**Hand-over after the visit: medical emergency transport quadcopter**

The customer runs emergency flights for several ambulance services. A caller with a cardiac arrest needs a defibrillator before the ambulance arrives. They want 40 aircraft a year, each set up for one service. We would build them to order as a premium product; reliability comes before price.

**Mission**
- Payload is 4.5 kg, container included. It must hold their defibrillator (156 x 124 x 52 mm, 1.2 kg) and pouch (150 x 120 x 40 mm, 0.6 kg).
- Reach a caller 7.5 km away at 80 km/h and return. Endurance is 18 minutes.
- Set the kit on the ground while the aircraft stays 30 m up, within 40 seconds. Nobody below should have to free anything. If a delivery goes wrong, the aircraft must be able to leave.
- The pilot needs a steady picture by day and night, from the horizon to straight down and 120° to either side.

**Limits**
- Their flight permission stops at 25 kg take-off mass, payload included.
- The roof hangars take 1.65 x 1.65 m, rotors in any position, and 0.65 m in height.
- The bases have chargers for 44.4 V packs. An aircraft must be back on call 15 minutes after landing.

**Safety and duty**
- It flies over people. One dead motor must not bring it down. If control is lost, it must stop its rotors and descend at no more than 7 m/s.
- It flies in rain and at -10 °C.
- It must survive a landing on two feet at twice its weight. Base staff change damaged landing gear with hand tools.

Our shop and regular suppliers cover moulding, casting, machining, sheet work, composites, printing, forming, textiles, electronics and catalogue parts.

**Design reasoning**

**Eight rotors in the space of four**

I budget 24 kg at take-off, or 235 N. The hangar and the dead-motor rule decide the layout. Four single rotors fit, but losing one leaves a corner with no lift. Eight separate 560 mm rotors in a ring need a circle of about 760 mm radius even with 20 mm gaps, so they span over 2 m. I therefore put two rotors back to back at each corner, turning opposite ways.

The rotor axes stand 900 mm apart across and 750 mm along. The blade tips then pass about 47 mm from the body, and the swept plan is 1,460 x 1,310 mm.

Peak thrust is 65 N from an upper rotor and 52 N from the lower one in its wash: 4 x 117 = 468 N, twice the weight. Ideal hover power over four 0.246 m² discs is 235^1.5 / √(2 x 1.225 x 0.985) = 2.3 kW. With rotor and motor losses I allow 3.8 kW. That is 475 W a motor, or about 0.9 N m at an estimated 4,300 rpm. With one motor dead the others need about 1.3 N m, and a motor with a 10 mm stator stack is rated for only 1.2 N m. I use a 13 mm stack, at 50 g more a motor: 1.2 x 13 / 10 = 1.56, which I count as 1.5 N m. Direct-drive outrunners do this without a gearbox.

Packs of 16 Ah with common cells weigh 3.9 kg each. They would bring the aircraft to 26.8 kg at full payload and keep it up for only 15 minutes. I therefore take denser, dearer semi-solid cells: 18 Ah in 2.9 kg. Two such 44.4 V packs hold 1,598 Wh, and four fifths of that is 1,279 Wh. At the permitted 25 kg, hovering takes 3.8 x (25 / 24)^1.5 = 4.04 kW, so they last 1,279 / 4,040 = 0.32 h. A tie joins the two power boards, so one pack can feed all eight motors: 4,040 / 44.4 = 91 A, under its 150 A fuse.

**Tubes straight through, plates between**

Four arms bolted to a centre would each bring their full bending moment into a joint. Instead, one 868 mm carbon tube runs through the body at each end, and the left and right lift moments balance inside it. A pod's 117 N acts 370 mm outside the middle of the root clamp, giving 43 N m. The 30 x 26 mm tube sees just under 50 MPa at its weakest section, where the cable port is cut near the neutral plane. The small peg hole in the top wall, where the full section sees 37 MPa, may triple that locally to about 110 MPa. Such carbon tubes usually stand 400 MPa or more. Bonded aluminium sleeves stop the motor clamps from crushing the ends.

Keel, side webs and decks are 3 mm phenolic laminate. It routes without tooling, weighs half as much as aluminium and insulates under the boards. Threads go into milled 6061 blocks, or into knurled nuts pressed into the laminate. Root clamps, motor clamps and yokes are also milled 6061. At 40 aircraft a year, casting dies would not pay.

The shell carries no flight load. I form it from polycarbonate as a hull, a roof and two hoods. The flanks lean 24° below the belt line and 31° above it, so each piece leaves its tool. Lip seals close the belt line under the hoods, a bonded strip backs it under the roof, foam tape closes the roof seams, and the bays breathe under two cowls.

**Landing gear**

At full payload I expect 24.8 kg. Two feet at twice that weight take 243 N each. The foot stands 123 mm outside its socket, so the leg sees 30 N m. An 18 x 14 mm carbon tube has a section modulus of 363 mm³, giving 82 MPa. Each leg is drawn into a milled block by one M4 screw reached under the hood. The two legs of a side share a tie rod bonded into printed feet, so they come off as a pair.

**Getting the kit down**

From 30 m, a free drop risks both kit and bystanders, and a kit on its own small parachute would drift with the wind. I lower it on a line. The payload pulls 45 N on a coil of 28 mm radius: 1.26 N m, against 2 N m rated for the geared servo. Its brake holds without power. The coil empties to 18.7 mm radius over 204 turns, so at 2,570°/s the run takes 29 s. The 0.8 mm line holds 800 N.

A powered hook would need a battery or wires at the end of the line. I use a flat steel hook with a slanted throat. When the case stands and the line slackens, the hook slides off the case's cross pin under its own weight. A hot wire cuts a snagged line.

When a case is winched up at the base, a chisel-shaped dock turns the hook, and the case with it, square to the body. A guide keeps the case off the antennas. A sliding pin then holds the hook, with the case pressed against four rubber buffers, so the line is slack in cruise. The winch lifts the hook clear before the pin is drawn, so the 30 N actuator never pulls against the payload. Winch, dock and latch stand on one plate that comes out with four screws.

The case has vacuum-formed ASA shells and a printed PETG band. Two catches release the tub by hand.

**When control is lost**

Spare rotors do not help after a lost controller or a collision, so a parachute stands in the middle of the roof, with one battery in front and one behind. The canopy has 4.7 m² and a drag coefficient of 2.2. At 24.8 kg it descends at √(2 x 243 / (1.225 x 4.7 x 2.2)) = 6.2 m/s.

Opening at 20 m/s pulls ½ x 1.225 x 20² x 10.3 = 2.5 kN. Two roof rails carry it through M5 screws into closed aluminium yokes, and so into the webs. A separate safety board with its own sensors and backup pack first stops the motors, then fires. The stop line acts only while live, so a broken lead cannot stop the motors in flight.

**The camera**

A fixed camera cannot see both the horizon and the drop point. A three-axis head hangs under the nose on four rubber balls, with zoom, thermal and wide cameras. Bolts with wide washers hold it if a ball pulls out. The heat sink at the back balances the lenses. If the head's centre lies 3 mm off the axis, holding it takes 0.5 x 9.81 x 0.003 = 0.015 N m, against 0.08 N m rated. Hard stops 5° beyond each range protect the harness, which runs through the hollow motors.

**Leads, assembly and service**

Motor supply and data leads run inside the cross tubes. The avionics stand on the keel, and their leads are plugged in before the decks close the bay. The webs and yokes go on first, then the hull, tubes, legs and winch, then the roof and parachute. Pods, gimbal, decks and batteries follow, and propellers come last. To change packs, staff take two screws from each hood and open two straps per pack.

**What the brief gets**

- Payload and kit: both items fit in the case. The winch and latch carry 4.5 kg. Met by calculation, but whether the take-off mass allows a full 4.5 kg is open, as the next point tells.
- Take-off mass: the pieces come to an estimated 21.9 kg with the case and its usual kit, 2.4 kg together, and the wiring to about 0.8 kg. At full payload that makes 21.9 + 0.8 - 2.4 + 4.5 = 24.8 kg. Not shown: the 0.2 kg left is less than the estimate may err by, and stronger parachute mountings must come out of it too. The first aircraft is to be weighed. Anything over 25 kg must come off the frame and fittings, or the customer must be asked whether less payload will do.
- Hangar: 1.46 x 1.31 x 0.55 m, within 1.65 x 1.65 x 0.65 m. Met.
- Endurance: 0.32 h, or 19 minutes, at 25 kg with a fifth in reserve. That is one minute over the 18, on an estimated power that leaves out the electronics, so it is not proven and a flight test must settle it. If it falls short, the aircraft needs lighter parts or more efficient propellers. The packs' mass, and one pack's 91 A for all eight motors at -10 °C, are to be tested too.
- 7.5 km and back: just over 11 minutes of flying at 80 km/h. Power at that speed is to be tested.
- Delivery: 30 m in 29 s, and 1 s to draw the pin, against 40 s. Met by calculation; hands-free release and cutting are to be tested.
- Dead motor: at 25 kg the weak corner and its opposite can drop to 41 N each while the other two carry 82 N, so no rotor need give much over 41 N. That takes about 0.9 x 41 / 29 = 1.3 N m, against 1.5 N m rated. I keep that margin because the 1.3 rests on an estimated speed. Met by calculation; to be tested, first at low payload.
- Descent: 6.2 m/s, against 7 m/s. The speed is met by calculation; stopping the rotors and opening the canopy are to be tested. Opening at full cruise speed would pull 3.1 kN, above the 2.5 kN I rated the rails for, so the mountings miss for now. Rails, bridle, yokes and webs must be worked out for 3.1 x 1.5 = 4.7 kN, with the safety factor usual for aircraft structures, pulling aft as well as up. They must be strengthened where they fall short, and then pull-tested. The legs are not sized for a parachute landing.
- View: 30° up to 90° down straight ahead, and 150° to either side, though a front leg crosses the picture near 145°. Range met; steadiness is to be tested.
- Rain and -10 °C: seals and heated packs are provided. To be tested.
- 15-minute turnaround: only by swapping packs. Charging both in place at 10 A takes over three hours. To be timed.
- Landing: 82 MPa, against the same 400 MPa, leaves the leg a wide margin, but its bonds, block and web need a drop test. To be tested. Legs change with hand tools. Met.
- 44.4 V chargers: both packs are 44.4 V. Met.
- Set-up for each service: not in the model yet. What each one wants is still to be asked.
- Cost: not costed.

The model that follows has parachute mountings for 2.5 kN only. It must not fly over people until they are put right and the dead-motor, rotor-stopping and parachute tests are passed, nor be released for 4.5 kg until it has been weighed and has flown its 18 minutes at full payload.

design.py (build123d, millimetres) builds the pieces and their assembly, and ends with product, the parts list, where each made piece names the folder of its shop programs. Its other words: bodies: what moves as one, the first standing still; joins: how the copies of a body hold; joints: a tree, each at 0 in the pose drawn; stops: copies that meet at the end of a range; couples: gears, screws, belts and cables; cables: drawn only; order: each copy with the way it comes from, and how far; show: about six seconds of the product at work; yearly: how many are made in a year; spec: the ratings, loads, sizes and flows of such a product; drives: what moves each axis; tools: tool points with their payload; balances: it walks, flies, swims or balances. Part 1 of 5:

FILE: design.py
import functools
from math import asin, copysign, cos, degrees, radians, sin, sqrt, tan

from build123d import *


# Cross tubes and rotors
ARM_X, ARM_Y, ARM_Z = 450, 375, 355
TUBE_D = 30
TUBE_WALL, TUBE_END, TUBE_PLAY = 2, 434, 0.1
TUBE_PORT_X, TUBE_PORT_D, TUBE_PORT_RISE = 30, 18, 15  # inboard, near the tube's neutral plane
SLEEVE_D, SLEEVE_BORE, SLEEVE_L = TUBE_D - 2 * TUBE_WALL - 0.2, 22.2, 44
POD_HALF, POD_GAP, POD_SEAT, POD_SEAT_HALF, POD_END = 18, 0.8, 21, 26, 44
POD_LAND, POD_DOWEL, POD_DOWEL_X = 25, (3, 8), -22.5
POD_COLLAR, POD_COLLAR_HALF = (-60, -47), 24.5
POD_SCREWS = [(-53.5, 19.5), (39, 6)]
POD_POCKET, POD_FLOOR, POD_WINDOW, POD_WINDOW_H, POD_VENT = (-19, 25, -15.5, 15.5, 3.5), 17, (9, 22), 8, 12
CAP_T, CAP_SCREW, CAP_GROOVE = 3, (13, 11), (1.6, 0.5)
ESC_X, ESC_T, ESC_SCREW = (-42, 27), 17, (31, 6.5)
MOTOR_D, MOTOR_H, MOTOR_SHAFT = 69, 39, 6
MOTOR_VENTS, MOTOR_VENT = 12, (9, 2.2)
MOTOR_BOLT, MOTOR_SLOTS, MOTOR_POLES, MOTOR_BEARINGS = 11.3, 24, 28, (2, 23)
PROP_HUB_D, PROP_HUB_H, PROP_BOLT, PROP_PLATE_D, PROP_PLATE_T, PROP_PLATE_BORE = 28, 6, 6, 22, 2, 4.5
# radius, chord, blade angle, thickness, lead of the front edge, height of the front edge
BLADE = [(10, 19, 0, 4.6, 9.5, 3), (28, 22, 10, 4.4, 10, 4), (55, 39, 19, 4.2, 14, 6), (85, 54, 19, 4, 17, 7), (115, 51, 16, 3.6, 17, 7),
         (160, 42, 12, 3, 15, 6.5), (205, 33, 9, 2.4, 12, 5.5), (250, 24, 7, 1.8, 8, 4.5), (270, 19, 6, 1.4, 4.5, 4), (280, 11, 6, 1, -2, 3.5)]
PROP_ANGLES = [(4, 5), (-4, -3), (-6, -3), (3, 2)]

# Shell
FLOOR_Z, BELT_Z, ROOF_Z = 298, 384, 449
SKIN, PAINT_T, CREASE_R, SEAM = 1.5, 0.04, 5, 0.6
WAIST, WAIST_R = 108, 4760
HULL_LEAN, HOOD_LEAN, LIP_LEAN, CHIN_RISE, NOSE_RISE = 24, 31, 13, 26, 32
LIP_R, ROOF_FLAT, BROW_Y, BROW_Z = 20, 110, 323, 433
SEAM_Y = (63, 84)
STRIP_T, STRIP_Z, STRIP_ANGLE = 2, (-16, 8), 2
SEAL_Z, SEAL_ANGLE, SEAL_SQUEEZE, SEAM_SEAL = (-8, 5), 3.6, 0.3, (14, 3)
COWL_AT, COWL_ANGLE, COWL_Z, COWL_WALL, VENT_Z, VENT_D = 3, 0.45, (305, 327), 1.5, 314, 8
LIP_SCREW_X, LIP_SCREW_Z, HOOD_SCREW_X, HOOD_SCREW_Y = (81, 107), 370, 95, 389
SHELL_Y = ARM_Y + LIP_R / cos(radians(LIP_LEAN)) + (BELT_Z - ARM_Z) * tan(radians(LIP_LEAN))

# Frame
PLATE, WEB_X, WEB_TOP = 3, 63, 386
WEB_RISER, WEB_RISER_Z = (68, 100), 426
KEEL_Z, KEEL_Y = FLOOR_Z + SKIN, 294
BAY_Z, DECK_Z, DECK_Y = KEEL_Z + PLATE, 334, (70, 350)
BULKHEAD_Y, BULKHEAD_T, BULKHEAD_SCREW_X, BULKHEAD_SCREW_Z = (120, 267), 8, 48, (310, 326)
YOKE_Y, YOKE_T, YOKE_SCREW_Z, YOKE_FOOT_SCREW_X = 57, 12, (315, 365, 402, 419), 56.5
YOKE_INNER, YOKE_HAUNCH, YOKE_SHELF, YOKE_POST, YOKE_BEAM = 50, 44, 16, 10, 10
CHUTE_PLATE_Z, CHUTE_PLATE_W, CHUTE_PLATE_SCREW_X = 394, 98, 34
ROOT_W, ROOT_BAR_W, ROOT_R, ROOT_TAIL, ROOT_SLIT = 28, 46, 18, 40, 1.6
ROOT_SCREWS, ROOT_PINCH = [(-34, -10), (-21, -11), (2, 25)], (17, -26)
ROOT_BAR_Y, ROOT_BAR_Z, ROOT_PEG_X = -6, 38, 20
BATTERY, BATTERY_Y, BATTERY_PAD, STRAP_W, STRAP_T, STRAP_Y = (108, 192, 94), 176, 2, 25, 1.5, (142, 232)
BATTERY_Z, BATTERY_PLUG_Z = DECK_Z + PLATE + BATTERY_PAD, 58
STOP, STOP_SCREW_X = (100, 6.35, 25.4), 40
POWER_BOARD, POWER_BOARD_Y, POWER_HOLES = (116, 56), 321, (53, 23)
SAFETY_BOARD, SAFETY_BOARD_Y, SAFETY_HOLES = (96, 44), 91, (43, 17)
BOARD_T, STANDOFF_H, PACK_PADS = 1.6, 8, [(-7, -9), (7, -9)]
COMPUTER, COMPUTER_Y, RADIO, RADIO_Y = (56, 78, 24), -180, (52, 34, 20), -90
COOLER, COOLER_R, COOLER_DROP, COOLER_PITCH, COOLER_GROOVES = 50, 4.2, 17, 4.5, 9
CONVERTER, CONVERTER_X, BACKUP, BACKUP_Y = (28, 58, 14), -46.5, (60, 26, 13), 139
AUTOPILOT, AUTOPILOT_Y, TRAY_HOLES, TRAY_T, ISOLATOR_H = (46, 80, 15), 196, (34, 34), 2, 8
UNIT_SCREW_INSET = 7

# Legs
FOOT_X, LEG_Y, LEG_LEAN, KNEE_Z, LEG_D = 212, 155, 21, 14, 18
LEG_WALL, MAST_WALL = 2, 2
FOOT_D, FOOT_NECK, PAD_H, LEG_LENGTH, TIE_D, TIE_Z = 19, 19, 2, 355, 6, 17
LEG_BLOCK_Z, LEG_BLOCK_STEP, LEG_BLOCK_W, LEG_BLOCK_NOSE = (312, 373), 22, 24, 89
LEG_FLANGE_T, LEG_FLANGE_DROP, LEG_FLANGE_R, LEG_BOLT = 5, 7, 6.5, LEG_Y - BULKHEAD_Y[0]
LEG_SOCKET, LEG_SOCKET_FLOOR, LEG_PLUG, LEG_PLUG_THREAD = LEG_D + 0.1, 5, (LEG_D - 2 * LEG_WALL - 0.2, 25), 13
LEG_SCREW_SEAT_D = 8
LEG_SENSOR_AT = 52

# Masts and antennas
MAST_Y, MAST_FOOT, MAST_LEAN, MAST_D, MAST_LENGTH = 15, (102, 345), 25, 10, 168
MAST_BRACKET_W, MAST_SCREWS, MAST_LEAD_Z = 20, [(81, 314), (86, 329)], 338
MAST_LOCK_AT, MAST_LOCK_SCREW, BEACON, BEACON_Z = 26, (2.2, 4.5), (36, 8, 3), 334
GNSS_X, GNSS_Z, GNSS_D, GNSS_H, GNSS_LIGHT = 175, 513, 66, 11, (12, 3, 8)
STICK_D, STICK_LENGTH, STICK_PLUG = 12, 144, (8, 10)
STICK_Y, STICK_ROOT, STICK_DROOP, SIDE_STICK = -236, (34, 270), 30, (92, 294)
STICK_SCREWS = [(sx * 20, STICK_Y + 12) for sx in (-1, 1)]

# Parachute
CAN_D, CAN_WALL, CAN_FLOOR, LID_D, LID_H, LID_WALL, TOP_Z = 99, 2, 4, 104, 29, 2, 550
CAN_Z, CAN_BOLT, PISTON_H, GENERATOR = CHUTE_PLATE_Z + PLATE, 25, 30, (26, 22)
RAIL_X, RAIL_W, RAIL_END, RAIL_H, RAIL_PIN = 61, 11, 104, 10, (71, 15.5)
KNOT_ANGLE, KNOT_R, KNOT_Z, ROPE_D, EYE_T, EYE_LENGTH = 50, 55, 495, 2.5, 2.5, 24
RISER_Z, LID_BEAD_W, RAIN_FLAP, RAIL_SPACER_D = 517, 12, (108, 108, 4), 8
BRIDLE_LEG, STOW_R, STOW_DEPTH = 360, (23, 39), 12  # four equal legs, which lift the riser's ring 260 over the canister
RING_D, RING_WIRE = 30, 5

# Winch, dock and latch, on a plate that comes out of the belly
CASE_Y, HATCH, BAY_PLATE_Z = 40, (-45, 45, -51, 56, 8), FLOOR_Z - PLATE
BAY_SCREW_X, BAY_SCREW_Y = 53, (-40, 42)
WINCH_AT, GEARMOTOR_D, GEARMOTOR_L, GEARMOTOR_BOLT, GEARMOTOR_PILOT = (-12, -18), 56, 70, 17, 20
WINCH_FLANGE_D, WINCH_FLANGE_H, WINCH_PILOT, DRUM_BOLT = 26, 3, 8, 6.5
DRUM_D, DRUM_CORE_D, DRUM_W, DRUM_FLANGE, DRUM_RECESS, DRUM_FLOOR, LINE_ANCHOR = 62, 35, 18, 2, 27, 4, 1.6
DRUM_Z = FLOOR_Z + GEARMOTOR_L + WINCH_FLANGE_H + DRUM_W / 2
LINE_D, LINE_LENGTH, LINE_PACKING, COIL_R, LINE_SKEW, LINE_EYE = 0.8, 30000, 0.79, 28, 11.5, 3.5
SHEAVE_D, SHEAVE_W, SHEAVE_R, SHEAVE_HUB, SHEAVE_AXLE = 12, 4, 5.5, 5, (3, 16)
CUTTER_AT, CUTTER_T, CUTTER_SCREWS = 14, 7, [(15, -4), (15, 4)]
DOCK_FLANGE, DOCK_SCREWS, DOCK_TOWER = (46, 28, 12), (19, 9), (31, 12)
DOCK_NOSE_D, DOCK_NOSE_Z, DOCK_CAM, DOCK_BORE, DOCK_BORE_Z, DOCK_SLOT = 30, 276, 50, 17, 304.5, (25, 4)
HOOK_W, HOOK_T, HOOK_PILOT, HOOK_LIP, HOOK_THROAT, HOOK_SLANT, HOOK_TRAVEL = 24, 3.4, 16, 7, 4.6, 45, 20
HOOK_Z, HOOK_SHOULDER, HOOK_EYE, HOOK_WINDOW = 296, 60, 65.5, (8, 6)
STUD_D, STUD_FOOT, STUD_FOOT_H, STUD_TOP, STUD_SCREW_Y = 16, 32, 6, 302, 11.5
STUD_SLOT, STUD_SLOT_Z, STUD_PIN = 4, 278.5, (4, 14)
LATCH_SKEW, PIN_D, PIN_Z, PIN_TIP, PIN_LENGTH, PIN_TRAVEL = 28, 4, 313, 8, 26, 15
PIN_GUIDE, PIN_THREAD, PIN_RELIEF = 4.3, 6, (2.3, 1.6)
ACTUATOR_Y, ACTUATOR_SCREW_Y = (-75, -35), (-69, -41)

# Payload case
CASE, CASE_R, BAND_H, BAND_WALL = (224, 194), 40, 45, 4
TUB_H, TUB_LEAN, CASE_LID_H, CASE_LID_LEAN, CASE_RIM = 38, 17, 35, 12, 5
HANDLE_Y, HANDLE_REACH, HANDLE_SCREW_Z, CATCH_SCREWS, TAB_ANGLE = 52, 48, (16, 36), [(-8, 16), (8, 16)], -15
CATCH_W, CATCH_BASE, CATCH_PIVOT, CATCH_SWING = 34, (24, 5), (5, 26), 45
TUB_VENT, TUB_VENT_X, TUB_VENT_DROP, TUB_VENT_HOLE = (26, 12, 1.2), -24, 12, (-8, 4)
SKID, SKID_Y = (160, 14, 3), 62
BUFFER, BUFFER_SQUEEZE, BUFFER_STUD, BUFFER_AT = (15, 30), 0.5, 8, (54, 63)  # the latch holds the lid up against four buffers
CASE_TOP = FLOOR_Z - BUFFER[1] + BUFFER_SQUEEZE
CASE_Z, CORD_AT, CORD_LOOP = CASE_TOP - CASE_LID_H - BAND_H, (75, 60), (24, 290)
FOAM_T, AED, KIT = 10, (156, 124, 52), (150, 120, 40)
GUIDE_Y, GUIDE_X, GUIDE_Z, GLIDE, GLIDE_Z = -68, 37, 200, (8, 4), 204.5
GUIDE_SCREWS = [(sx * 52, GUIDE_Y - 11) for sx in (-1, 1)]
TAIL_POD, TAIL_POD_Y, TAIL_WALL = (118, 146, 60), 227, 2
TAIL_SCREWS = [(sx * 50, TAIL_POD_Y - 3 + sy * 61) for sx in (-1, 1) for sy in (-1, 1)]
TAIL_SENSORS, TAIL_SWITCH_Z, TAIL_SWITCH_X, SWITCH_D = [(-22, 20), (22, 20)], 32, (0, -30, 30), 12  # arming switch, main switch, charging socket
KEEL_PORT_D, ACCESS_D = 18, 7.5
KEEL_PORTS = [(0, y, KEEL_PORT_D) for y in (STICK_Y, 250)]

# Gimbal, about the point where its three axes cross
GIMBAL_AT, GIMBAL_RAKE, HEAD_DIP = (0, -386, 140), 13, 4
HEAD, HEAD_R, HEAD_Y, HEAD_WALL = (90, 76), 12, (-50, -24, 46), 2
HEAD_SEAM_Y, HEAD_SIDE_SCREWS = 30, [(-18, -21), (18, -21)]
HEAD_SCREWS, HEAD_BOSS, HEAD_FLANGE = [(-39, -28), (39, -28), (-12, 32.5), (39, 28)], 8, 2.5
SINK, SINK_BASE, SINK_FIN, SINK_GROOVE, SINK_PITCH, SINK_GROOVES = (64, 52), 8, 3, 3.2, 6, 9
ZOOM, THERMAL, WIDE, LAMP, RANGER = (-19, -12, 36), (23, -15, 26), (-28, 23, 14), (0, 23, 9), (26, 21, 26, 21)
GM_D, GM_H, GM_BOLT, GM_BORE = 35, 14, 7, 6
FORK_X, FORK_Y, FORK_H, HUB_D, HUB_RECESS = (47, 56), (65, 72), 20, 30, 26
HUB_CAP_D, HUB_CAP_T, TILT_BEARING_SEAT = HUB_RECESS - 0.2, 2, 13.03  # room for retaining compound round the 686 bearing
TILT_PIN_BOLT, LEAD_SLIT = 9, 2.6
PAN_ARM_W, PAN_ARM_T, PAN_Z, PAN_DISC = 22, 11, 94, (37, 9)
PAN_RANGE, ROLL_RANGE, TILT_RANGE, OVERTRAVEL = 150, 40, (-30, 90), 5  # stops just beyond the ranges keep the harness from winding up
PAN_STOP_R, PAN_STOP_H, PAN_STOP_DROP, ROLL_STOP = (19.5, 24.5), 13, 3, (18, 19, 6)
TILT_STOP_D, TILT_STOP_H, TILT_STOP_R = 6, 5, 22
DAMPER_Z, DAMPER_LEAN, DAMPER_GAP, DAMPER_D, SEAT_T = 118, 35, 15, 18, 2.5
DAMPER_LIP, DAMPER_WASHER, DAMPER_FLOAT = 1.5, (12, 1), 2
DAMPERS = [(0, 82), (90, 52), (180, 82), (270, 52)]
MOUNT_Z, MOUNT_BOLT, HANGER_T, HANGER_SCREW_Y = 152, 8.5, 6, (-22, 22)
HANGER_SCREWS = [(-312, 322), (-332, 327)]
DEPTH_CAM, DEPTH_CAM_Y, DEPTH_CAM_Z, DEPTH_CAM_BOLT = (25, 25, 90), -442, 341, 22.5
DEPTH_CAM_WALL = 4
HOLDER_SCREWS = [(-8, -46), (8, -46)]

# Standard parts
PITCH = {2: 0.4, 2.5: 0.45, 3: 0.5, 4: 0.7, 5: 0.8}
CLEAR = {2: 2.4, 2.5: 2.9, 3: 3.4, 4: 4.5, 5: 5.5}
PRESS_NUT_HOLE, BUFFER_NUT_HOLE, INSERT_HOLE, LEAD_IN = 4.2, 5.4, 4, 0.5
WASHER_M3 = (7, 3.2, 0.5)
BEARING_686, BEARING_696 = (6, 8.2, 13, 5), (6, 8.9, 15, 5)

X, Y, Z = Vector(1, 0, 0), Vector(0, 1, 0), Vector(0, 0, 1)
CUT, KEEP = Mode.SUBTRACT, Mode.INTERSECT
SIDES = (-1, 1)
FRONT_VIEW = Plane((0, 0, 0), x_dir=X, z_dir=-Y)


def sind(angle):
    return sin(radians(angle))


def cosd(angle):
    return cos(radians(angle))


def tand(angle):
    return tan(radians(angle))


def corners(a, b):
    return [(sa * a, sb * b) for sa in SIDES for sb in SIDES]


def at(point, way=Z):
    return Plane(origin=point, z_dir=way).location


def rod(point, way, d, length, mode=Mode.ADD):
    with Locations(at(point, way)):
        Cylinder(d / 2, length, align=(Align.CENTER, Align.CENTER, Align.MIN), mode=mode)


def drill(point, way, d, depth):
    rod(point, way, d, depth, CUT)


def tap(point, way, m, depth):
    """A blind tapped hole, with the core drilled three pitches further."""
    drill(point, way, m, depth)
    drill(point, way, m - PITCH[m], depth + 3 * PITCH[m])


def countersink(point, way, d, angle=90):
    with Locations(at(point, way)):
        Cone(d / 2, 0, d / 2 / tand(angle / 2), align=(Align.CENTER, Align.CENTER, Align.MIN), mode=CUT)


def lead_in(point, way, d):
    countersink(point, way, d + 2 * LEAD_IN)


def outline(points, plane=Plane.XY):
    """A closed sketch through points; a third number rounds that corner."""
    with BuildSketch(plane) as sketch:
        Polygon(*[p[:2] for p in points], align=None)
        for u, v, r in (p for p in points if len(p) > 2 and p[2]):
            fillet(sketch.vertices().sort_by_distance((u, v, 0))[0], r)
    return sketch.sketch


def rectangle(u0, u1, v0, v1, r=0):
    return [(u0, v0, r), (u1, v0, r), (u1, v1, r), (u0, v1, r)]


def centred(width, length, r=0):
    return rectangle(-width / 2, width / 2, -length / 2, length / 2, r)


def both_ways(half):
    """An outline and its mirror image across the v axis."""
    return [*half, *[(-p[0], *p[1:]) for p in reversed(half)]]


def prism(points, start, end, plane=Plane.XY, mode=Mode.ADD):
    extrude(outline(points, plane.offset(start)), end - start, dir=plane.z_dir, mode=mode)


def across(points, x0, x1, mode=Mode.ADD):
    """A (y, z) outline from x0 to x1."""
    prism(points, x0, x1, Plane.YZ, mode)


def along(points, y0, y1, mode=Mode.ADD):
    """An (x, z) outline from y0 to y1."""
    prism(points, -y1, -y0, FRONT_VIEW, mode)


def turned(points, point=(0, 0, 0), way=Z, mode=Mode.ADD):
    """An (r, h) outline revolved about the line through point."""
    base = Plane(origin=point, z_dir=way)
    revolve(outline(points, Plane(base.origin, x_dir=base.x_dir, z_dir=-base.y_dir)), Axis(point, way), mode=mode)


def tunnel(points, d, bend):
    with BuildLine() as path:
        FilletPolyline(*points, radius=bend)
    with BuildSketch(Plane(points[0], z_dir=Vector(points[1]) - Vector(points[0]))) as mouth:
        Circle(d / 2)
    sweep(mouth.sketch, path.line, mode=CUT)


# ---------------------------------------------------------------- standard parts

def make_screw(standard, m, length):
    head = {"ISO4762": {2: (3.8, 2, 1.5), 2.5: (4.5, 2.5, 2), 3: (5.5, 3, 2.5), 4: (7, 4, 3), 5: (8.5, 5, 4)},
            "ISO7380": {2.5: (4.7, 1.4, 1.5), 3: (5.7, 1.65, 2), 4: (7.6, 2.2, 2.5), 5: (9.5, 2.75, 3)},
            "ISO10642": {3: (6.7, 1.86, 2)}}
    d, h, key = head[standard][m]
    r, tip = d / 2, [(0, -length), (m * 0.38, -length), (m / 2, m * 0.12 - length)]
    crown = {"ISO4762": [(m / 2, 0), (r, 0), (r, h * 0.9), (r * 0.9, h), (0, h)],
             "ISO7380": [(m / 2, 0), (r, 0), (r, h * 0.15), (r * 0.82, h * 0.62), (key * 0.65, h), (0, h)],
             "ISO10642": [(m / 2, -h), (r, 0), (0, 0)]}[standard]
    with BuildPart() as part:
        turned(tip + crown)
        with BuildSketch(Plane.XY.offset(crown[-1][1])):
            RegularPolygon(key / 2, 6, major_radius=False)
        extrude(amount=-m * 0.4, mode=CUT)
    return part.part


def make_tapping_screw(d, length):
    with BuildPart() as part:
        turned([(0, -length), (d * 0.1, -length), (d / 2, d * 0.8 - length), (d / 2, 0), (d * 0.95, 0), (d * 0.95, d * 0.45), (d * 0.62, d * 0.83), (0, d * 0.83)])
        for w, l in ((0.2, 1), (1, 0.2)):
            prism(centred(w * d, l * d), d * 0.4, d, mode=CUT)
    return part.part


def make_sleeve(d, bore, z0, z1):
    with BuildPart() as part:
        rod((0, 0, z0), Z, d, z1 - z0)
        if bore:
            drill((0, 0, z0), Z, bore, z1 - z0)
    return part.part


def make_press_nut(m=3):
    shank, d, h = {3: (PRESS_NUT_HOLE, 6.3, 1.5), 4: (BUFFER_NUT_HOLE, 7.9, 2)}[m]
    with BuildPart() as part:
        turned([(m / 2, -0.9), (shank / 2, -0.9), (shank / 2, 0), (d / 2, 0), (d / 2, h), (m / 2, h)])
    return part.part


def make_lock_nut(m):
    flats, body, height = {3: (5.5, 2.4, 4), 5: (8, 4.7, 6.2)}[m]
    with BuildPart() as part:
        with BuildSketch():
            RegularPolygon(flats / 2, 6, major_radius=False)
        extrude(amount=body)
        turned([(0, body), (flats * 0.47, body), (flats * 0.4, height), (0, height)])
        drill((0, 0, 0), Z, m, height)
    return part.part


def make_washer():
    d, bore, thick = WASHER_M3
    return make_sleeve(d, bore, 0, thick)


def make_dowel(d, length):
    r, edge = d / 2, d / 10
    with BuildPart() as part:
        turned([(0, 0), (r - edge, 0), (r, edge), (r, length - edge), (r - edge, length), (0, length)])
    return part.part


def chamfered_tube(d, wall, start, end, way=Z):
    r = d / 2
    turned([(r - wall, start), (r - LEAD_IN, start), (r, start + LEAD_IN), (r, end - LEAD_IN), (r - LEAD_IN, end), (r - wall, end)], way=way)


def make_grommet(hole, length):
    r, bore = hole / 2 - 0.1, hole / 2 - 1.25
    with BuildPart() as part:
        turned([(bore, -length), (r, -length), (r, 0), (r + 2, 0), (r + 2, 1.5, 0.7), (bore, 1.5, 0.7)])
    return part.part


def make_bearing_ring(size, outer):
    bore, race, d, width = size
    return make_sleeve(d, race + 0.1, 0, width) if outer else make_sleeve(race, bore, 0, width)


# ---------------------------------------------------------------- shell, about the middle of the belt line

def cut_flanks(lean, inset, up):
    """The waisted flanks: cylinders about leaning axes far out to each side."""
    radius = WAIST_R / cosd(lean)
    for side in SIDES:
        with Locations(Rot(0, 0, 90 - side * 90) * Pos(WAIST, 0, 0) * Rot(0, -up * lean, 0) * Pos(radius, 0, 0)):
            Cylinder(radius + inset, 400, mode=CUT)


def round_creases(part, inset, rim_z):
    flanks = [f for f in part.faces().filter_by(GeomType.CYLINDER) if abs(f.normal_at().X) > 0.5]
    fillet([e for f in flanks for e in f.edges() if abs(e.center().Z - rim_z) > 0.01], CREASE_R - inset)


def hull_side(inset, top):
    """The lower body's side view from its floor outward: chin, lip round the tube, and up to top."""
    r, drop, floor = LIP_R - inset, ARM_Z - BELT_Z, FLOOR_Z - BELT_Z + inset
    middle, half = (CHIN_RISE + 90 - LIP_LEAN) / 2, (90 - LIP_LEAN - CHIN_RISE) / 2
    return [(ARM_Y + (r + (floor - drop) * cosd(CHIN_RISE)) / sind(CHIN_RISE), floor, 2 * CREASE_R - inset),
            (ARM_Y + r / cosd(half) * sind(middle), drop - r / cosd(half) * cosd(middle), r),
            (ARM_Y + r / cosd(LIP_LEAN) + (top - drop) * tand(LIP_LEAN), top)]


@functools.cache
def hull_body(inset, top=15):
    with BuildPart() as part:
        across(both_ways(hull_side(inset, top)), -150, 150)
        cut_flanks(HULL_LEAN, inset, -1)
        round_creases(part, inset, top)
    return part.part


@functools.cache
def top_body(inset, bottom=-15):
    roof, drop = ROOF_Z - BELT_Z, ROOF_Z - BROW_Z
    crown_r = ((BROW_Y - ROOF_FLAT) ** 2 + drop ** 2) / (2 * drop)
    bow = 2 * drop / (BROW_Y - ROOF_FLAT)
    knee = ROOF_FLAT + crown_r * bow / 2
    tip = SHELL_Y - inset / sind(NOSE_RISE)
    with BuildPart() as part:
        across(both_ways([(knee + 250, bottom), (knee + 250, roof - inset - 250 * bow), (knee, roof - inset, crown_r - inset)]), -150, 150)
        across(both_ways([(tip - bottom / tand(NOSE_RISE), bottom), (tip - 80 / tand(NOSE_RISE), 80)]), -150, 150, KEEP)
        brows = [e for e in part.edges().filter_by(Axis.X) if abs(abs(e.center().Y) - BROW_Y) < 10]
        fillet(brows, 2 * CREASE_R - inset)
        cut_flanks(HOOD_LEAN, inset, 1)
        round_creases(part, inset, bottom)
    return part.part


def seam_plan(gap):
    """The hood's inner edge seen from above: straight over the roof, swept back down the flanks."""
    near, far = SEAM_Y
    return both_ways([(70, near + gap, 8), (100, far - 6 + gap, 14), (112, far + 10 + gap), (140, far + 10 + gap), (140, 440)])


def lip_screw(x):
    y = ARM_Y + LIP_R / cosd(LIP_LEAN) + (LIP_SCREW_Z - ARM_Z) * tand(LIP_LEAN)
    return Vector(x, y, LIP_SCREW_Z), Vector(0, cosd(LIP_LEAN), -sind(LIP_LEAN))


def hood_screw(x):
    return Vector(x, HOOD_SCREW_Y, BELT_Z + (SHELL_Y - HOOD_SCREW_Y) * tand(NOSE_RISE)), Vector(0, sind(NOSE_RISE), cosd(NOSE_RISE))


def hull_slots():
    """Openings seen from above: for the leg blocks, the mast brackets and the gimbal hangers. Those for the legs reach the floor, and drain it."""
    half, nose = LEG_BLOCK_W / 2 + 1, LEG_BLOCK_NOSE + LEG_BLOCK_W / 2 + 1
    slots = [[(68, y - half, 4.2), (nose, y - half, half - 1), (nose, y + half, half - 1), (68, y + half, 4.2)] for y in (-LEG_Y, LEG_Y)]
    slots += [rectangle(72, 99, MAST_Y - 9, MAST_Y + 9, 4.2), rectangle(WEB_X - HANGER_T - 1.5, WEB_X + 1.5, -385, -302, 4.2)]
    return [[(side * p[0], *p[1:]) for p in slot] for slot in slots for side in SIDES]


def floor_holes():
    """Ports, screw holes, and a way for the key to each screw that holds a unit on the keel"""
    access = [p for name in ("computer", "radio", "converter", "backup", "isolators") for p in KEEL_SCREWS[name]]
    return [*[(*p, 3.6) for p in NUT_SPOTS], *[(*p, CLEAR[4]) for p in BUFFER_SPOTS + BAY_SCREWS], *[(*p, ACCESS_D) for p in access], *KEEL_PORTS]


def floor_windows():
    """Through keel and hull: the winch's hatch, and the window for the computer's cooler"""
    half = COOLER / 2 + 0.5
    return [rectangle(*HATCH), rectangle(-half, half, COMPUTER_Y - half, COMPUTER_Y + half, COOLER_R)]


FAR_AXIS = Axis((WAIST + WAIST_R, 0, 0), Z)


def on_flank(angle):
    """From the middle of the right flank, so far round its curve toward the tail."""
    return Pos(FAR_AXIS.position) * Rot(0, 0, -angle) * Pos(-FAR_AXIS.position)


def hull_flank(z, inset):
    return WAIST - inset / cosd(HULL_LEAN) + z * tand(HULL_LEAN), z


def round_flank(section, angle, mode=Mode.ADD):
    revolve(outline(section, FRONT_VIEW).rotate(FAR_AXIS, -angle / 2), FAR_AXIS, angle, mode=mode)


def vent_holes():
    x, z = hull_flank(VENT_Z - BELT_Z, 0)
    x, y, _ = (on_flank(COWL_AT) * Pos(x, 0, 0)).position
    return [(Vector(side * x, y, z), Vector(-side * cosd(HULL_LEAN), 0, sind(HULL_LEAN))) for side in SIDES]


def make_hull():
    with BuildPart() as part:
        add(hull_body(0))
        add(hull_body(SKIN, 16), mode=CUT)
        split(bisect_by=Plane.XY.offset(-SEAM), keep=Keep.BOTTOM)
        for slot in hull_slots() + floor_windows():
            prism(slot, -100, 0, mode=CUT)
        for point, way in vent_holes():
            drill(point - way, way, VENT_D, SKIN + 2)
        for end in SIDES:
            drill((-150, end * ARM_Y, ARM_Z - BELT_Z), X, TUBE_D + 2, 300)
            for point, way in (lip_screw(side * x) for x in LIP_SCREW_X for side in SIDES):
                point += way * 2 - Z * BELT_Z
                drill((point.X, end * point.Y, point.Z), (0, -end * way.Y, -way.Z), 3.6, 6)
        for x, y, d in floor_holes():
            drill((x, y, FLOOR_Z - BELT_Z), Z, d, SKIN)
    return part.part


def top_skin():
    add(top_body(0))
    add(top_body(SKIN, -16), mode=CUT)
    split(bisect_by=Plane.XY, keep=Keep.TOP)


def make_hood():
    with BuildPart() as part:
        top_skin()
        prism(seam_plan(SEAM), -1, 80, mode=KEEP)
        for point, way in (hood_screw(side * HOOD_SCREW_X) for side in SIDES):
            drill(point + way * 2 - Z * BELT_Z, -way, 3.6, 6)
    return part.part


def make_roof():
    with BuildPart() as part:
        top_skin()
        for end in SIDES:
            prism([(p[0], end * p[1], *p[2:]) for p in seam_plan(0)], -1, 80, mode=CUT)
        drill((0, 0, 0), Z, CAN_D + 2, 80)
        for x, y in corners(RAIL_X, YOKE_Y):
            drill((x, y, ROOF_Z - BELT_Z), -Z, RAIL_SPACER_D + 0.2, SKIN + 1)
    return part.part


def make_rain_flap():
    """Bonded under the roof; it hugs the canister"""
    with BuildPart() as part:
        prism(centred(*RAIN_FLAP[:2], 20), 0, RAIN_FLAP[2])
        drill((0, 0, 0), Z, CAN_D - 1.5, RAIN_FLAP[2])
    return part.part


def make_seam_seal():
    """Stuck under the roof's edge from flank to flank; the hood lies on its other half"""
    width, thick = SEAM_SEAL
    with BuildPart() as part:
        add(top_body(SKIN))
        add(top_body(SKIN + thick, -16), mode=CUT)
        prism(seam_plan(-width / 2), STRIP_Z[1] + 0.5, 80, mode=KEEP)
        prism(seam_plan(width / 2), 0, 80, mode=CUT)
        for side in SIDES:
            prism(rectangle(*sorted((side * (RAIL_X - 13), side * (RAIL_X + 5.5))), 0, YOKE_Y + YOKE_T / 2 + 0.3), 0, 80, mode=CUT)
    return part.part


def lapping_strip(low, high, play):
    """Lies inside the hull's rim and rises behind the belt line's seam."""
    roof = lambda z, inset: (WAIST - (inset + play) / cosd(HOOD_LEAN) - z * tand(HOOD_LEAN), z)
    return [hull_flank(low, SKIN), hull_flank(-SEAM, SKIN), roof(0, SKIN), roof(high, SKIN), roof(high, SKIN + 1.2),
            roof(high - 2, SKIN + STRIP_T), roof(0, SKIN + STRIP_T), hull_flank(low, SKIN + STRIP_T)]


def make_belt_strip():
    """Bonded inside the hull's rim; it guides the roof's lower edge and backs it"""
    with BuildPart() as part:
        round_flank(lapping_strip(*STRIP_Z, 0.2), STRIP_ANGLE)
    return part.part


def make_flank_seal():
    """Stuck inside the hull's rim; its lip presses on the hood"""
    with BuildPart() as part:
        round_flank(lapping_strip(*SEAL_Z, -SEAL_SQUEEZE), SEAL_ANGLE)
    return part.part


def make_nose_seal():
    """The same between the webs; beside them the root clamps' bars back the seam"""
    low, high = SEAL_Z
    lip = lambda z, inset: (SHELL_Y - inset / cosd(LIP_LEAN) + z * tand(LIP_LEAN), z)
    nose = lambda z, inset: (SHELL_Y - (inset - SEAL_SQUEEZE) / sind(NOSE_RISE) - z / tand(NOSE_RISE), z)
    with BuildPart() as part:
        across([lip(low, SKIN), lip(-SEAM, SKIN), nose(0, SKIN), nose(high, SKIN), nose(high - 1, SKIN + 1.2), nose(-SEAM, SKIN + STRIP_T), lip(low, SKIN + STRIP_T)], 1 - WEB_X, WEB_X - 1)
    return part.part


def make_vent_cowl():
    """Open underneath; it keeps rain off the hole by which the bays breathe."""
    low, high = (z - BELT_Z for z in COWL_Z)
    out = hull_flank(high, 0)[0] + 2
    with BuildPart() as part:
        round_flank([hull_flank(low, -0.1), (out, low), (out, high - 2, 2), hull_flank(high, -0.1)], COWL_ANGLE)
        round_flank([hull_flank(low, 1), (out - COWL_WALL, low), (out - COWL_WALL, high - 4), hull_flank(high - 4, 1)], COWL_ANGLE * 0.8, CUT)
    return part.part



PORT_WAY = Vector(0, -cosd(TUBE_PORT_RISE), sind(TUBE_PORT_RISE))


def make_cross_tube():
    """Carbon tube with a ground outside, which its supplier cuts, chamfers and drills."""
    with BuildPart() as part:
        chamfered_tube(TUBE_D, TUBE_WALL, -TUBE_END, TUBE_END, X)
        for side in SIDES:
            drill((side * TUBE_PORT_X, 0, 0), PORT_WAY, TUBE_PORT_D, TUBE_D)
            drill((side * (WEB_X + PLATE + ROOT_PEG_X), 0, 0), Z, 4.1, TUBE_D)
            drill((side * (ARM_X + POD_DOWEL_X), 0, -TUBE_D), Z, POD_DOWEL[0] + 0.1, 2 * TUBE_D)
    return part.part


def make_tube_sleeve():
    """Bonded into each end of the tube, which the pod's saddle would crush"""
    r, half = SLEEVE_D / 2, SLEEVE_L / 2
    with BuildPart() as part:
        turned([(SLEEVE_BORE / 2, -half), (r, -half), (r, half - LEAD_IN), (r - LEAD_IN, half), (SLEEVE_BORE / 2, half)])
    return part.part


def make_web():
    """The side girder, flat: u along the aircraft, v up from the belt line."""
    top = WEB_TOP - BELT_Z
    side = hull_side(SKIN + 0.6, top - 6)
    with BuildPart() as part:
        prism(both_ways([*side[:2], (*side[2], 2), (side[2][0] - 10, top, 4), (WEB_RISER[1], top, 12), (WEB_RISER[0], WEB_RISER_Z - BELT_Z, 5)]), 0, PLATE)
        for y0, y1 in ((76, 108), (182, 226), (234, 278), (286, 326)):
            for end in SIDES:
                prism(rectangle(*sorted((end * y0, end * y1)), 346 - BELT_Z, 374 - BELT_Z, 8), 0, PLATE, mode=CUT)
        holes = [(ARM_Y, ARM_Z, TUBE_D + 0.4), *[(ARM_Y + y, ARM_Z + z, CLEAR[4]) for y, z in ROOT_SCREWS], *[(LEG_Y + LEG_BOLT, z, PRESS_NUT_HOLE) for z in BULKHEAD_SCREW_Z],
                 *[(YOKE_Y, z, CLEAR[4]) for z in YOKE_SCREW_Z], *[(y, z, CLEAR[3]) for y in BULKHEAD_Y for z in BULKHEAD_SCREW_Z], (LEG_Y, WEB_TOP, 12)]
        holes = [(end * y, z, d) for y, z, d in holes for end in SIDES]
        holes += [(MAST_Y, z, PRESS_NUT_HOLE) for _, z in MAST_SCREWS] + [(MAST_Y, MAST_LEAD_Z, 7)] + [(y, z, CLEAR[3]) for y, z in HANGER_SCREWS]
        for y, z, d in holes:
            drill((y, z - BELT_Z, 0), Z, d, PLATE)
    return part.part


def unit_screws(size, y=0, x=0):
    return [(x + dx, y + dy) for dx, dy in corners(size[0] / 2 - UNIT_SCREW_INSET, size[1] / 2 - UNIT_SCREW_INSET)]


KEEL_SCREWS = {"bulkheads": [p for y in BULKHEAD_Y for p in corners(BULKHEAD_SCREW_X, y)], "yokes": corners(YOKE_FOOT_SCREW_X, YOKE_Y),
               "computer": unit_screws(COMPUTER, COMPUTER_Y), "radio": unit_screws(RADIO, RADIO_Y),
               "converter": unit_screws(CONVERTER, COMPUTER_Y, CONVERTER_X), "backup": unit_screws(BACKUP, BACKUP_Y),
               "isolators": [(x, AUTOPILOT_Y + y) for x, y in corners(*TRAY_HOLES)]}
BAY_SCREWS = [(side * BAY_SCREW_X, y) for side in SIDES for y in BAY_SCREW_Y]
SAFETY_POSTS = [(x, SAFETY_BOARD_Y + y) for x, y in corners(*SAFETY_HOLES)]
POWER_POSTS = [(x, POWER_BOARD_Y + y) for x, y in corners(*POWER_HOLES)]
NUT_SPOTS = STICK_SCREWS + GUIDE_SCREWS + TAIL_SCREWS
BUFFER_SPOTS = [(x, CASE_Y + y) for x, y in corners(*BUFFER_AT)]
DECK_PORTS = [(side * 24, 287) for side in SIDES]
STOP_Y = [BATTERY_Y + end * (BATTERY[1] + STOP[1]) / 2 for end in SIDES]


def make_keel():
    with BuildPart() as part:
        prism(centred(2 * WEB_X, 2 * KEEL_Y, 4), 0, PLATE)
        for x, y in (p for group in KEEL_SCREWS.values() for p in group):
            drill((x, y, 0), Z, CLEAR[3], PLATE)
            countersink((x, y, 0), Z, 6.7)
        for x, y, d in [*KEEL_PORTS, *[(*p, PRESS_NUT_HOLE) for p in NUT_SPOTS + SAFETY_POSTS], *[(*p, BUFFER_NUT_HOLE) for p in BUFFER_SPOTS + BAY_SCREWS]]:
            drill((x, y, 0), Z, d, PLATE)
        for window in floor_windows():
            prism(window, 0, PLATE, mode=CUT)
    return part.part


def make_deck():
    with BuildPart() as part:
        # narrower at its outer end, so that it lifts out past the root clamps' screws
        near, far = DECK_Y
        prism(both_ways([(WEB_X, near, 4), (WEB_X, far - 24, 4), (WEB_X - 3, far - 16, 4), (WEB_X - 3, far, 4)]), 0, PLATE)
        for side in SIDES:
            for y in STRAP_Y:
                prism(rectangle(*sorted((side * BATTERY[0] / 2, side * (WEB_X + 9))), y - STRAP_W / 2 - 4, y + STRAP_W / 2 + 4, 3.5), 0, PLATE, mode=CUT)
            prism(rectangle(*sorted((side * 8, side * 42)), 162, 212, 8), 0, PLATE, mode=CUT)
        for x, y in DECK_PORTS:
            prism(rectangle(x - 16, x + 16, y - 6, y + 6, 5), 0, PLATE, mode=CUT)
        for x, y in ((side * BULKHEAD_SCREW_X, y) for y in BULKHEAD_Y for side in SIDES):
            drill((x, y, 0), Z, CLEAR[3], PLATE)
            countersink((x, y, PLATE), -Z, 6.7)
        for x, y in POWER_POSTS:
            drill((x, y, 0), Z, PRESS_NUT_HOLE, PLATE)
        for x, y in ((side * STOP_SCREW_X, y) for y in STOP_Y for side in SIDES):
            drill((x, y, 0), Z, CLEAR[3], PLATE)
    return part.part


def make_battery_stop():
    with BuildPart() as part:
        prism(centred(*STOP[:2]), -STOP[2] / 2, STOP[2] / 2)
        for side in SIDES:
            tap((side * STOP_SCREW_X, 0, -STOP[2] / 2), Z, 3, 8.5)
    return part.part


def make_bulkhead():
    height = DECK_Z - BAY_Z
    with BuildPart() as part:
        along(rectangle(-WEB_X, WEB_X, 0, height), -BULKHEAD_T / 2, BULKHEAD_T / 2)
        along(rectangle(-41, 41, 4.5, height - 4.5, 5), -BULKHEAD_T, BULKHEAD_T, CUT)
        for side in SIDES:
            for z in BULKHEAD_SCREW_Z:
                tap((side * WEB_X, 0, z - BAY_Z), -side * X, 3, 8)
            tap((side * BULKHEAD_SCREW_X, 0, 0), Z, 3, 8)
            tap((side * BULKHEAD_SCREW_X, 0, height), -Z, 3, 8)
    return part.part


def make_yoke():
    """A closed frame: it takes the bridle's pull from the roof rails into the webs, and carries the parachute plate."""
    shelf, head, top = CHUTE_PLATE_Z - BAY_Z, WEB_RISER_Z + 1 - BAY_Z, ROOF_Z - SKIN - BAY_Z
    beam, post = top - RAIN_FLAP[2], WEB_X - YOKE_POST
    half = [(YOKE_HAUNCH, shelf - YOKE_SHELF, 5), (YOKE_INNER, 40, 20), (YOKE_INNER, 0), (WEB_X, 0), (WEB_X, head, 6),
            (RAIL_X + 5, head + 5), (RAIL_X + 5, top), (RAIL_X - 6, top), (RAIL_X - 11, beam, 6)]
    with BuildPart() as part:
        along(both_ways(half), -YOKE_T / 2, YOKE_T / 2)
        along(rectangle(-post, post, shelf, beam - YOKE_BEAM, 3.5), -YOKE_T, YOKE_T, CUT)
        for side in SIDES:
            for z in YOKE_SCREW_Z:
                if z < CHUTE_PLATE_Z:
                    tap((side * WEB_X, 0, z - BAY_Z), -side * X, 4, 8.5)
                else:
                    drill((side * WEB_X, 0, z - BAY_Z), -side * X, 4, YOKE_POST)
            drill((side * CHUTE_PLATE_SCREW_X, 0, shelf), -Z, CLEAR[3], YOKE_SHELF)
            tap((side * RAIL_X, 0, top), -Z, 5, 10.5)
            tap((side * YOKE_FOOT_SCREW_X, 0, 0), Z, 3, 6)
    return part.part


def make_root_clamp(hand=1):
    """Slit collar on the web's outer face; a screw through its bar pegs the tube, and the bar backs the lip and the hood's nose."""
    r, lip, bore = ROOT_R, LIP_R - SKIN, TUBE_D + TUBE_PLAY
    face = lambda z: lip / cosd(LIP_LEAN) + z * tand(LIP_LEAN)
    slope = lambda z: SHELL_Y - ARM_Y - SKIN / sind(NOSE_RISE) - (z + ARM_Z - BELT_Z) / tand(NOSE_RISE)
    bar = [(face(26), 26), (slope(29.5), 29.5), (slope(ROOT_BAR_Z), ROOT_BAR_Z), (ROOT_BAR_Y, ROOT_BAR_Z, 2)]
    with BuildPart() as part:
        across([(-ROOT_TAIL, -r, 3), (face(-r), -r, r), *bar, (ROOT_BAR_Y, r, 5.5), (-ROOT_TAIL, r, 3)], 0, ROOT_W)
        across([(face(10), 10), *bar, (ROOT_BAR_Y, 27), (17, 10)], ROOT_W, ROOT_BAR_W)
        drill((0, 0, 0), X, bore, ROOT_W)
        lead_in((0, 0, 0), X, bore)
        lead_in((ROOT_W, 0, 0), -X, bore)
        drill((ROOT_PEG_X, 0, ROOT_BAR_Z), -Z, 4, ROOT_BAR_Z)
        drill((ROOT_PEG_X, 0, ROOT_BAR_Z), -Z, CLEAR[4], 13)
        prism(rectangle(0, ROOT_W, -ROOT_TAIL, 0), -ROOT_SLIT / 2, ROOT_SLIT / 2, mode=CUT)
        drill((*ROOT_PINCH, 0), Z, CLEAR[4], r)
        drill((*ROOT_PINCH, 0), -Z, 4, r)
        for y, z in ROOT_SCREWS:
            tap((0, y, z), X, 4, 8.5)
        for point, way in [*map(lip_screw, LIP_SCREW_X), hood_screw(HOOD_SCREW_X)]:
            tap(point - way * SKIN - Vector(WEB_X + PLATE, ARM_Y, ARM_Z), -way, 3, 7.5)
        if hand < 0:
            mirror(about=Plane.YZ, mode=Mode.REPLACE)
    return part.part


def make_root_clamp_mirrored():
    return make_root_clamp(-1)


# ---------------------------------------------------------------- legs

LEG_WAY = Vector(-sind(LEG_LEAN), 0, cosd(LEG_LEAN))
LEG_START = Vector(FOOT_X, 0, KNEE_Z) + LEG_WAY * FOOT_NECK
LEG_BLOCK_AT = Vector(WEB_X + PLATE, 0, LEG_BLOCK_Z[0])
LEG_SCREW_SEAT = LEG_START + LEG_WAY * (LEG_LENGTH + LEG_SOCKET_FLOOR)


def make_leg_block():
    """One screw, reached under the hood, draws the leg into its socket. The flange takes the leg's moment past the thin web, to the bulkhead and the deck's edge."""
    nose, half, height = LEG_BLOCK_NOSE - LEG_BLOCK_AT.X, LEG_BLOCK_W / 2, LEG_BLOCK_Z[1] - LEG_BLOCK_Z[0]
    t, wing = LEG_FLANGE_T, LEG_BOLT + 6
    with BuildPart() as part:
        prism([(0, -wing), (t, -wing), (t, -half, LEG_FLANGE_R), (nose, -half), (nose, half), (t, half, LEG_FLANGE_R), (t, wing), (0, wing)], 0, height)
        prism(rectangle(0, t, -wing, wing), -LEG_FLANGE_DROP, 0)
        rod((nose, 0, LEG_BLOCK_STEP), Z, LEG_BLOCK_W, height - LEG_BLOCK_STEP)
        drill(LEG_START - LEG_BLOCK_AT, LEG_WAY, LEG_SOCKET, LEG_LENGTH)
        drill(LEG_SCREW_SEAT - LEG_BLOCK_AT, -LEG_WAY, CLEAR[4], LEG_SOCKET_FLOOR)
        drill(LEG_SCREW_SEAT - LEG_BLOCK_AT, LEG_WAY, LEG_SCREW_SEAT_D, 10)
        for y, z in ((end * LEG_BOLT, z) for end in SIDES for z in BULKHEAD_SCREW_Z):
            drill((0, y, z - LEG_BLOCK_AT.Z), X, CLEAR[3], t)
    return part.part


def make_leg():
    with BuildPart() as part:
        chamfered_tube(LEG_D, LEG_WALL, 0, LEG_LENGTH)
    return part.part


def make_leg_plug():
    """Bonded into the leg's upper end"""
    r, length = LEG_PLUG[0] / 2, LEG_PLUG[1]
    with BuildPart() as part:
        turned([(0, 0), (r, 0), (r, LEAD_IN - length), (r - LEAD_IN, -length), (0, -length)])
        tap((0, 0, 0), -Z, 4, LEG_PLUG_THREAD)
    return part.part


def make_foot():
    knee = Vector(0, 0, KNEE_Z - PAD_H)
    with BuildPart() as part:
        with BuildLine() as path:
            FilletPolyline((0, 0, 0), knee, knee + LEG_WAY * FOOT_NECK, radius=16)
        with BuildSketch():
            Circle(FOOT_D / 2)
        sweep(path=path.line)
        plug = LEG_D / 2 - LEG_WALL - 0.1
        turned([(0, 0), (plug, 0), (plug, 19), (plug - 1, 20), (0, 20)], knee + LEG_WAY * FOOT_NECK, LEG_WAY)
        drill((-1, -FOOT_D, TIE_Z - PAD_H), Y, TIE_D + 0.2, 2 * FOOT_D)
    return part.part


def make_tie_rod():
    with BuildPart() as part:
        chamfered_tube(TIE_D, TIE_D / 2, -LEG_Y - 9, LEG_Y + 9)
    return part.part


def make_leg_sensor_holder():
    """z along the leg, x outward."""
    with BuildPart() as part:
        rod((0, 0, 0), Z, LEG_D + 7, 30)
        along([(0, 0), (12, -10), (12, -24), (15, -24), (30, -24), (30, 12), (20, 28), (0, 30)], -11, 11)
        drill((0, 0, -30), Z, LEG_D + 0.2, 70)
        lead_in((0, 0, 30), -Z, LEG_D + 0.2)
        prism(rectangle(13.9, 28.1, -9.1, 9.1, 2), -24, 0, mode=CUT)
        drill((21, 0, 0), Z, 5, 30)
        drill((14, -11, 12), Y, 5, 2)
    return part.part


def make_height_sensor():
    with BuildPart() as part:
        prism(centred(14, 18, 2), -36, 0)
        for y in (-4, 4):
            drill((0, y, -36), Z, 6, 1)
    return part.part


# ---------------------------------------------------------------- rotor pods: z along the rotor axis, x outward

def make_motor_clamp():
    """One half; the other is the same piece turned over about the tube. They meet on the land under the outer screws,
    and stand apart at the collar, whose screws draw the saddles tight. A dowel in each sets the rotor's axis on the tube."""
    half = [(POD_COLLAR[0], POD_COLLAR_HALF, 2), (POD_COLLAR[1], POD_COLLAR_HALF, 2), (POD_COLLAR[1], POD_HALF, 3.5), (POD_END, POD_HALF)]
    with BuildPart() as part:
        prism([*half, *[(p[0], -p[1], *p[2:]) for p in reversed(half)]], 0, POD_HALF)
        prism(rectangle(POD_COLLAR[0], POD_LAND, -POD_COLLAR_HALF, POD_COLLAR_HALF), 0, POD_GAP / 2, mode=CUT)
        prism(rectangle(-POD_SEAT_HALF, POD_SEAT_HALF, -POD_HALF, POD_HALF), POD_HALF, POD_SEAT)
        drill((POD_COLLAR[0], 0, 0), X, TUBE_D, POD_POCKET[0] + 4 - POD_COLLAR[0])
        prism(rectangle(*POD_POCKET), 0, POD_FLOOR, mode=CUT)
        prism(rectangle(*POD_WINDOW, -POD_HALF, POD_HALF), 0, POD_WINDOW_H, mode=CUT)
        for x, y in corners(MOTOR_BOLT, MOTOR_BOLT):
            drill((x, y, 0), Z, CLEAR[4], POD_SEAT)
        drill((0, 0, 0), Z, POD_VENT, POD_SEAT)
        drill((POD_DOWEL_X, 0, 0), Z, POD_DOWEL[0], POD_SEAT)
        for x, y in POD_SCREWS:
            drill((x, -y, 0), Z, CLEAR[4], POD_HALF)
            tap((x, y, 0), Z, 4, 9)
        for side in SIDES:
            tap((POD_END, side * CAP_SCREW[0], CAP_SCREW[1]), -X, 3, 6)
            tap((ESC_SCREW[0], side * POD_HALF, ESC_SCREW[1]), -side * Y, 3, 7)
    return part.part


def make_pod_cap():
    with BuildPart() as part:
        prism(centred(2 * POD_HALF, 2 * POD_HALF, 3), 0, CAP_T)
        prism(centred(2 * POD_HALF, CAP_GROOVE[0]), CAP_T - CAP_GROOVE[1], CAP_T, mode=CUT)
        for x, y in corners(*CAP_SCREW):
            drill((x, y, 0), Z, CLEAR[3], CAP_T)
    return part.part


def make_esc_base():
    """y from the clamp's flank outward."""
    with BuildPart() as part:
        across(rectangle(0, 6, -POD_HALF, POD_HALF, 1), *ESC_X)
        across(rectangle(0, ESC_T - 3, -POD_HALF, POD_HALF, 1), ESC_X[1], ESC_SCREW[0] + 4)
        for side in SIDES:
            drill((ESC_SCREW[0], 0, side * ESC_SCREW[1]), Y, 3.2, ESC_T)
    return part.part

def make_esc_heat_sink():
    x0, x1 = ESC_X
    with BuildPart() as part:
        prism([(x0, 6), (x1, 6), (x1, ESC_T), (x0 + 4, ESC_T), (x0, ESC_T - 3)], -POD_HALF, POD_HALF)
        with GridLocations(3.5, 0, 9, 1):
            with Locations((x0 + 22, ESC_T, 0)):
                Box(1.4, 2, 2 * POD_HALF, mode=CUT)
    return part.part


def motor_vents(z):
    with PolarLocations(MOTOR_D / 2, MOTOR_VENTS):
        with Locations((0, 0, z)):
            Box(5.6, *MOTOR_VENT, mode=CUT)


def make_motor_base():
    r = MOTOR_D / 2
    with BuildPart() as part:
        turned([(7.5, 0), (26, 0), (r, 3.5), (r, 10), (r - 1.5, 10), (r - 1.5, 7), (10, 7), (10, 28), (7.5, 28), (7.5, 23), (6.5, 23), (6.5, 7), (7.5, 7)])
        for x, y in corners(MOTOR_BOLT, MOTOR_BOLT):
            drill((x, y, 0), Z, 4, 7)
        with PolarLocations(26, 4):
            Cylinder(4, 20, mode=CUT)
        motor_vents(6.5)
    return part.part


def make_motor_stator():
    """Laminations and windings"""
    with BuildPart() as part:
        turned(rectangle(10, 19, 13, 26))
        with PolarLocations(24, MOTOR_SLOTS):
            with Locations((0, 0, 19.5)):
                Box(11, 4.2, 17)
    return part.part


def make_motor_magnet_ring():
    r = MOTOR_D / 2 - 1
    with BuildPart() as part:
        turned(rectangle(r - 1.5, r, 10.5, 29))
        with PolarLocations(r - 2.4, MOTOR_POLES):
            with Locations((0, 0, 19.5)):
                Box(2.2, 5, 14)
    return part.part


def make_motor_bell():
    r, s = MOTOR_D / 2, MOTOR_SHAFT / 2
    with BuildPart() as part:
        turned([(0, 0.6), (4, 0.6), (4, 1.9), (s, 1.9), (s, 28.1), (4, 28.1), (4, 30), (11, 30), (13, 33), (r - 2.5, 32), (r - 2.5, 29), (r, 29), (r, 33.3), (r - 1, 34.2),
                (14, 36), (12, MOTOR_H), (s - 0.02, MOTOR_H), (s - 0.02, MOTOR_H + 5), (0, MOTOR_H + 5)])
        for side in SIDES:
            drill((side * PROP_BOLT, 0, MOTOR_H), -Z, 3, 7)
        motor_vents(30.8)
    return part.part


def make_motor_bearing():
    return make_sleeve(BEARING_696[2], BEARING_696[0] + 0.06, 0, BEARING_696[3])


def aerofoil(radius, chord, angle, thick, lead, height):
    """A blade section at y = radius, its front edge toward -x."""
    plane = Plane((-lead, radius, height), x_dir=(cosd(angle), 0, -sind(angle)), z_dir=-Y)
    camber = 0.04 * chord * (angle > 0)
    stations = [(1, 0.08), (0.75, 0.28), (0.5, 0.44), (0.25, 0.5), (0.06, 0.32)]
    skin = lambda s, t, side: (s * chord, 4 * camber * s * (1 - s) + side * t * thick)
    with BuildSketch(plane) as section:
        with BuildLine():
            curve = Spline(*[skin(s, t, 1) for s, t in stations], (0, 0), *[skin(s, t, -1) for s, t in reversed(stations)])
            Line(curve @ 1, curve @ 0)
        make_face()
    return section.sketch


@functools.cache
def blade():
    with BuildPart() as part:
        loft([aerofoil(*row) for row in BLADE])
    return part.part


def make_propeller_ccw(hand=1):
    with BuildPart() as part:
        rod((0, 0, 0), Z, PROP_HUB_D, PROP_HUB_H)
        with PolarLocations(0, 2):
            add(blade())
        drill((0, 0, 0), Z, MOTOR_SHAFT, PROP_HUB_H)
        for side in SIDES:
            drill((side * PROP_BOLT, 0, 0), Z, 3.2, PROP_HUB_H)
        if hand < 0:
            mirror(about=Plane.YZ, mode=Mode.REPLACE)
    return part.part


def make_propeller_cw():
    return make_propeller_ccw(-1)


def make_prop_plate():
    r = PROP_PLATE_D / 2
    with BuildPart() as part:
        turned([(PROP_PLATE_BORE / 2, 0), (r, 0), (r, PROP_PLATE_T - 0.5), (r - 0.5, PROP_PLATE_T), (PROP_PLATE_BORE / 2, PROP_PLATE_T)])
        for side in SIDES:
            drill((side * PROP_BOLT, 0, 0), Z, CLEAR[3], PROP_PLATE_T)
    return part.part


# ---------------------------------------------------------------- masts and antennas

MAST_WAY = Vector(sind(MAST_LEAN), 0, cosd(MAST_LEAN))
MAST_START = Vector(MAST_FOOT[0], 0, MAST_FOOT[1])
MAST_TOP = MAST_START + MAST_WAY * MAST_LENGTH
MAST_BRACKET_AT = Vector(WEB_X + PLATE, 0, FLOOR_Z)
MAST_LEAD = [MAST_START + MAST_WAY * 6, MAST_START - MAST_WAY * (MAST_FOOT[1] - MAST_LEAD_Z) / cosd(MAST_LEAN), Vector(WEB_X - 2, 0, MAST_LEAD_Z)]
MAST_LOCK = MAST_START + MAST_WAY * MAST_LOCK_AT
BEACON_AT = Plane((MAST_FOOT[0] + 9 + (BEACON_Z - MAST_FOOT[1]) * tand(MAST_LEAN), 0, BEACON_Z), x_dir=MAST_WAY, z_dir=Y.cross(MAST_WAY))
STICK_WAY = Vector(cosd(STICK_DROOP), 0, -sind(STICK_DROOP))


def make_mast_bracket():
    o, half = MAST_BRACKET_AT, MAST_BRACKET_W / 2
    flank = lambda z: (WAIST + 0.8 - (BELT_Z - z) * tand(HULL_LEAN) - o.X, z - o.Z)
    outside = lambda z: (MAST_FOOT[0] + 9 + (z - MAST_FOOT[1]) * tand(MAST_LEAN) - o.X, z - o.Z)
    with BuildPart() as part:
        along([flank(297), (flank(297)[0], -11, 3), (SIDE_STICK[0] - o.X, -11, 2), (SIDE_STICK[0] - o.X, 5), outside(316), (*outside(369), 2), (*flank(378), 2)], -half, half)
        along([(0, 310 - o.Z), (20, 310 - o.Z), (38, 357 - o.Z), (0, 357 - o.Z)], -7, 7)
        drill(MAST_START - o, MAST_WAY, MAST_D + 0.2, 70)
        tunnel([p - o for p in MAST_LEAD], 5, 8)
        drill((0, 0, MAST_LEAD_Z - o.Z), X, 3, 60)
        for end in SIDES:
            drill(MAST_LOCK - o, Y * end, 1.8, half)
            drill(MAST_LOCK - o + Y * (end * (MAST_D / 2 + MAST_LOCK_SCREW[1])), Y * end, 4.6, half)
        for x, z in MAST_SCREWS:
            drill((0, 0, z - o.Z), X, CLEAR[3], 60)
            drill((x - o.X, 0, z - o.Z), X, 6.2, 60)
        socket = Vector(SIDE_STICK[0], 0, SIDE_STICK[1]) - o
        drill(socket, -X, STICK_PLUG[0] + 0.2, STICK_PLUG[1] + 0.5)
        lead_in(socket, -X, STICK_PLUG[0] + 0.2)
        drill(socket, -X, 4, 30)
    return part.part


def make_mast():
    with BuildPart() as part:
        chamfered_tube(MAST_D, MAST_WALL, 0, MAST_LENGTH)
    return part.part


def make_beacon():
    length, width, thick = BEACON
    with BuildPart() as part:
        prism(rectangle(0, length, -width / 2, width / 2, 2.5), 0, thick)
        fillet(part.faces().sort_by(Axis.Z)[-1].edges(), 1.5)
    return part.part
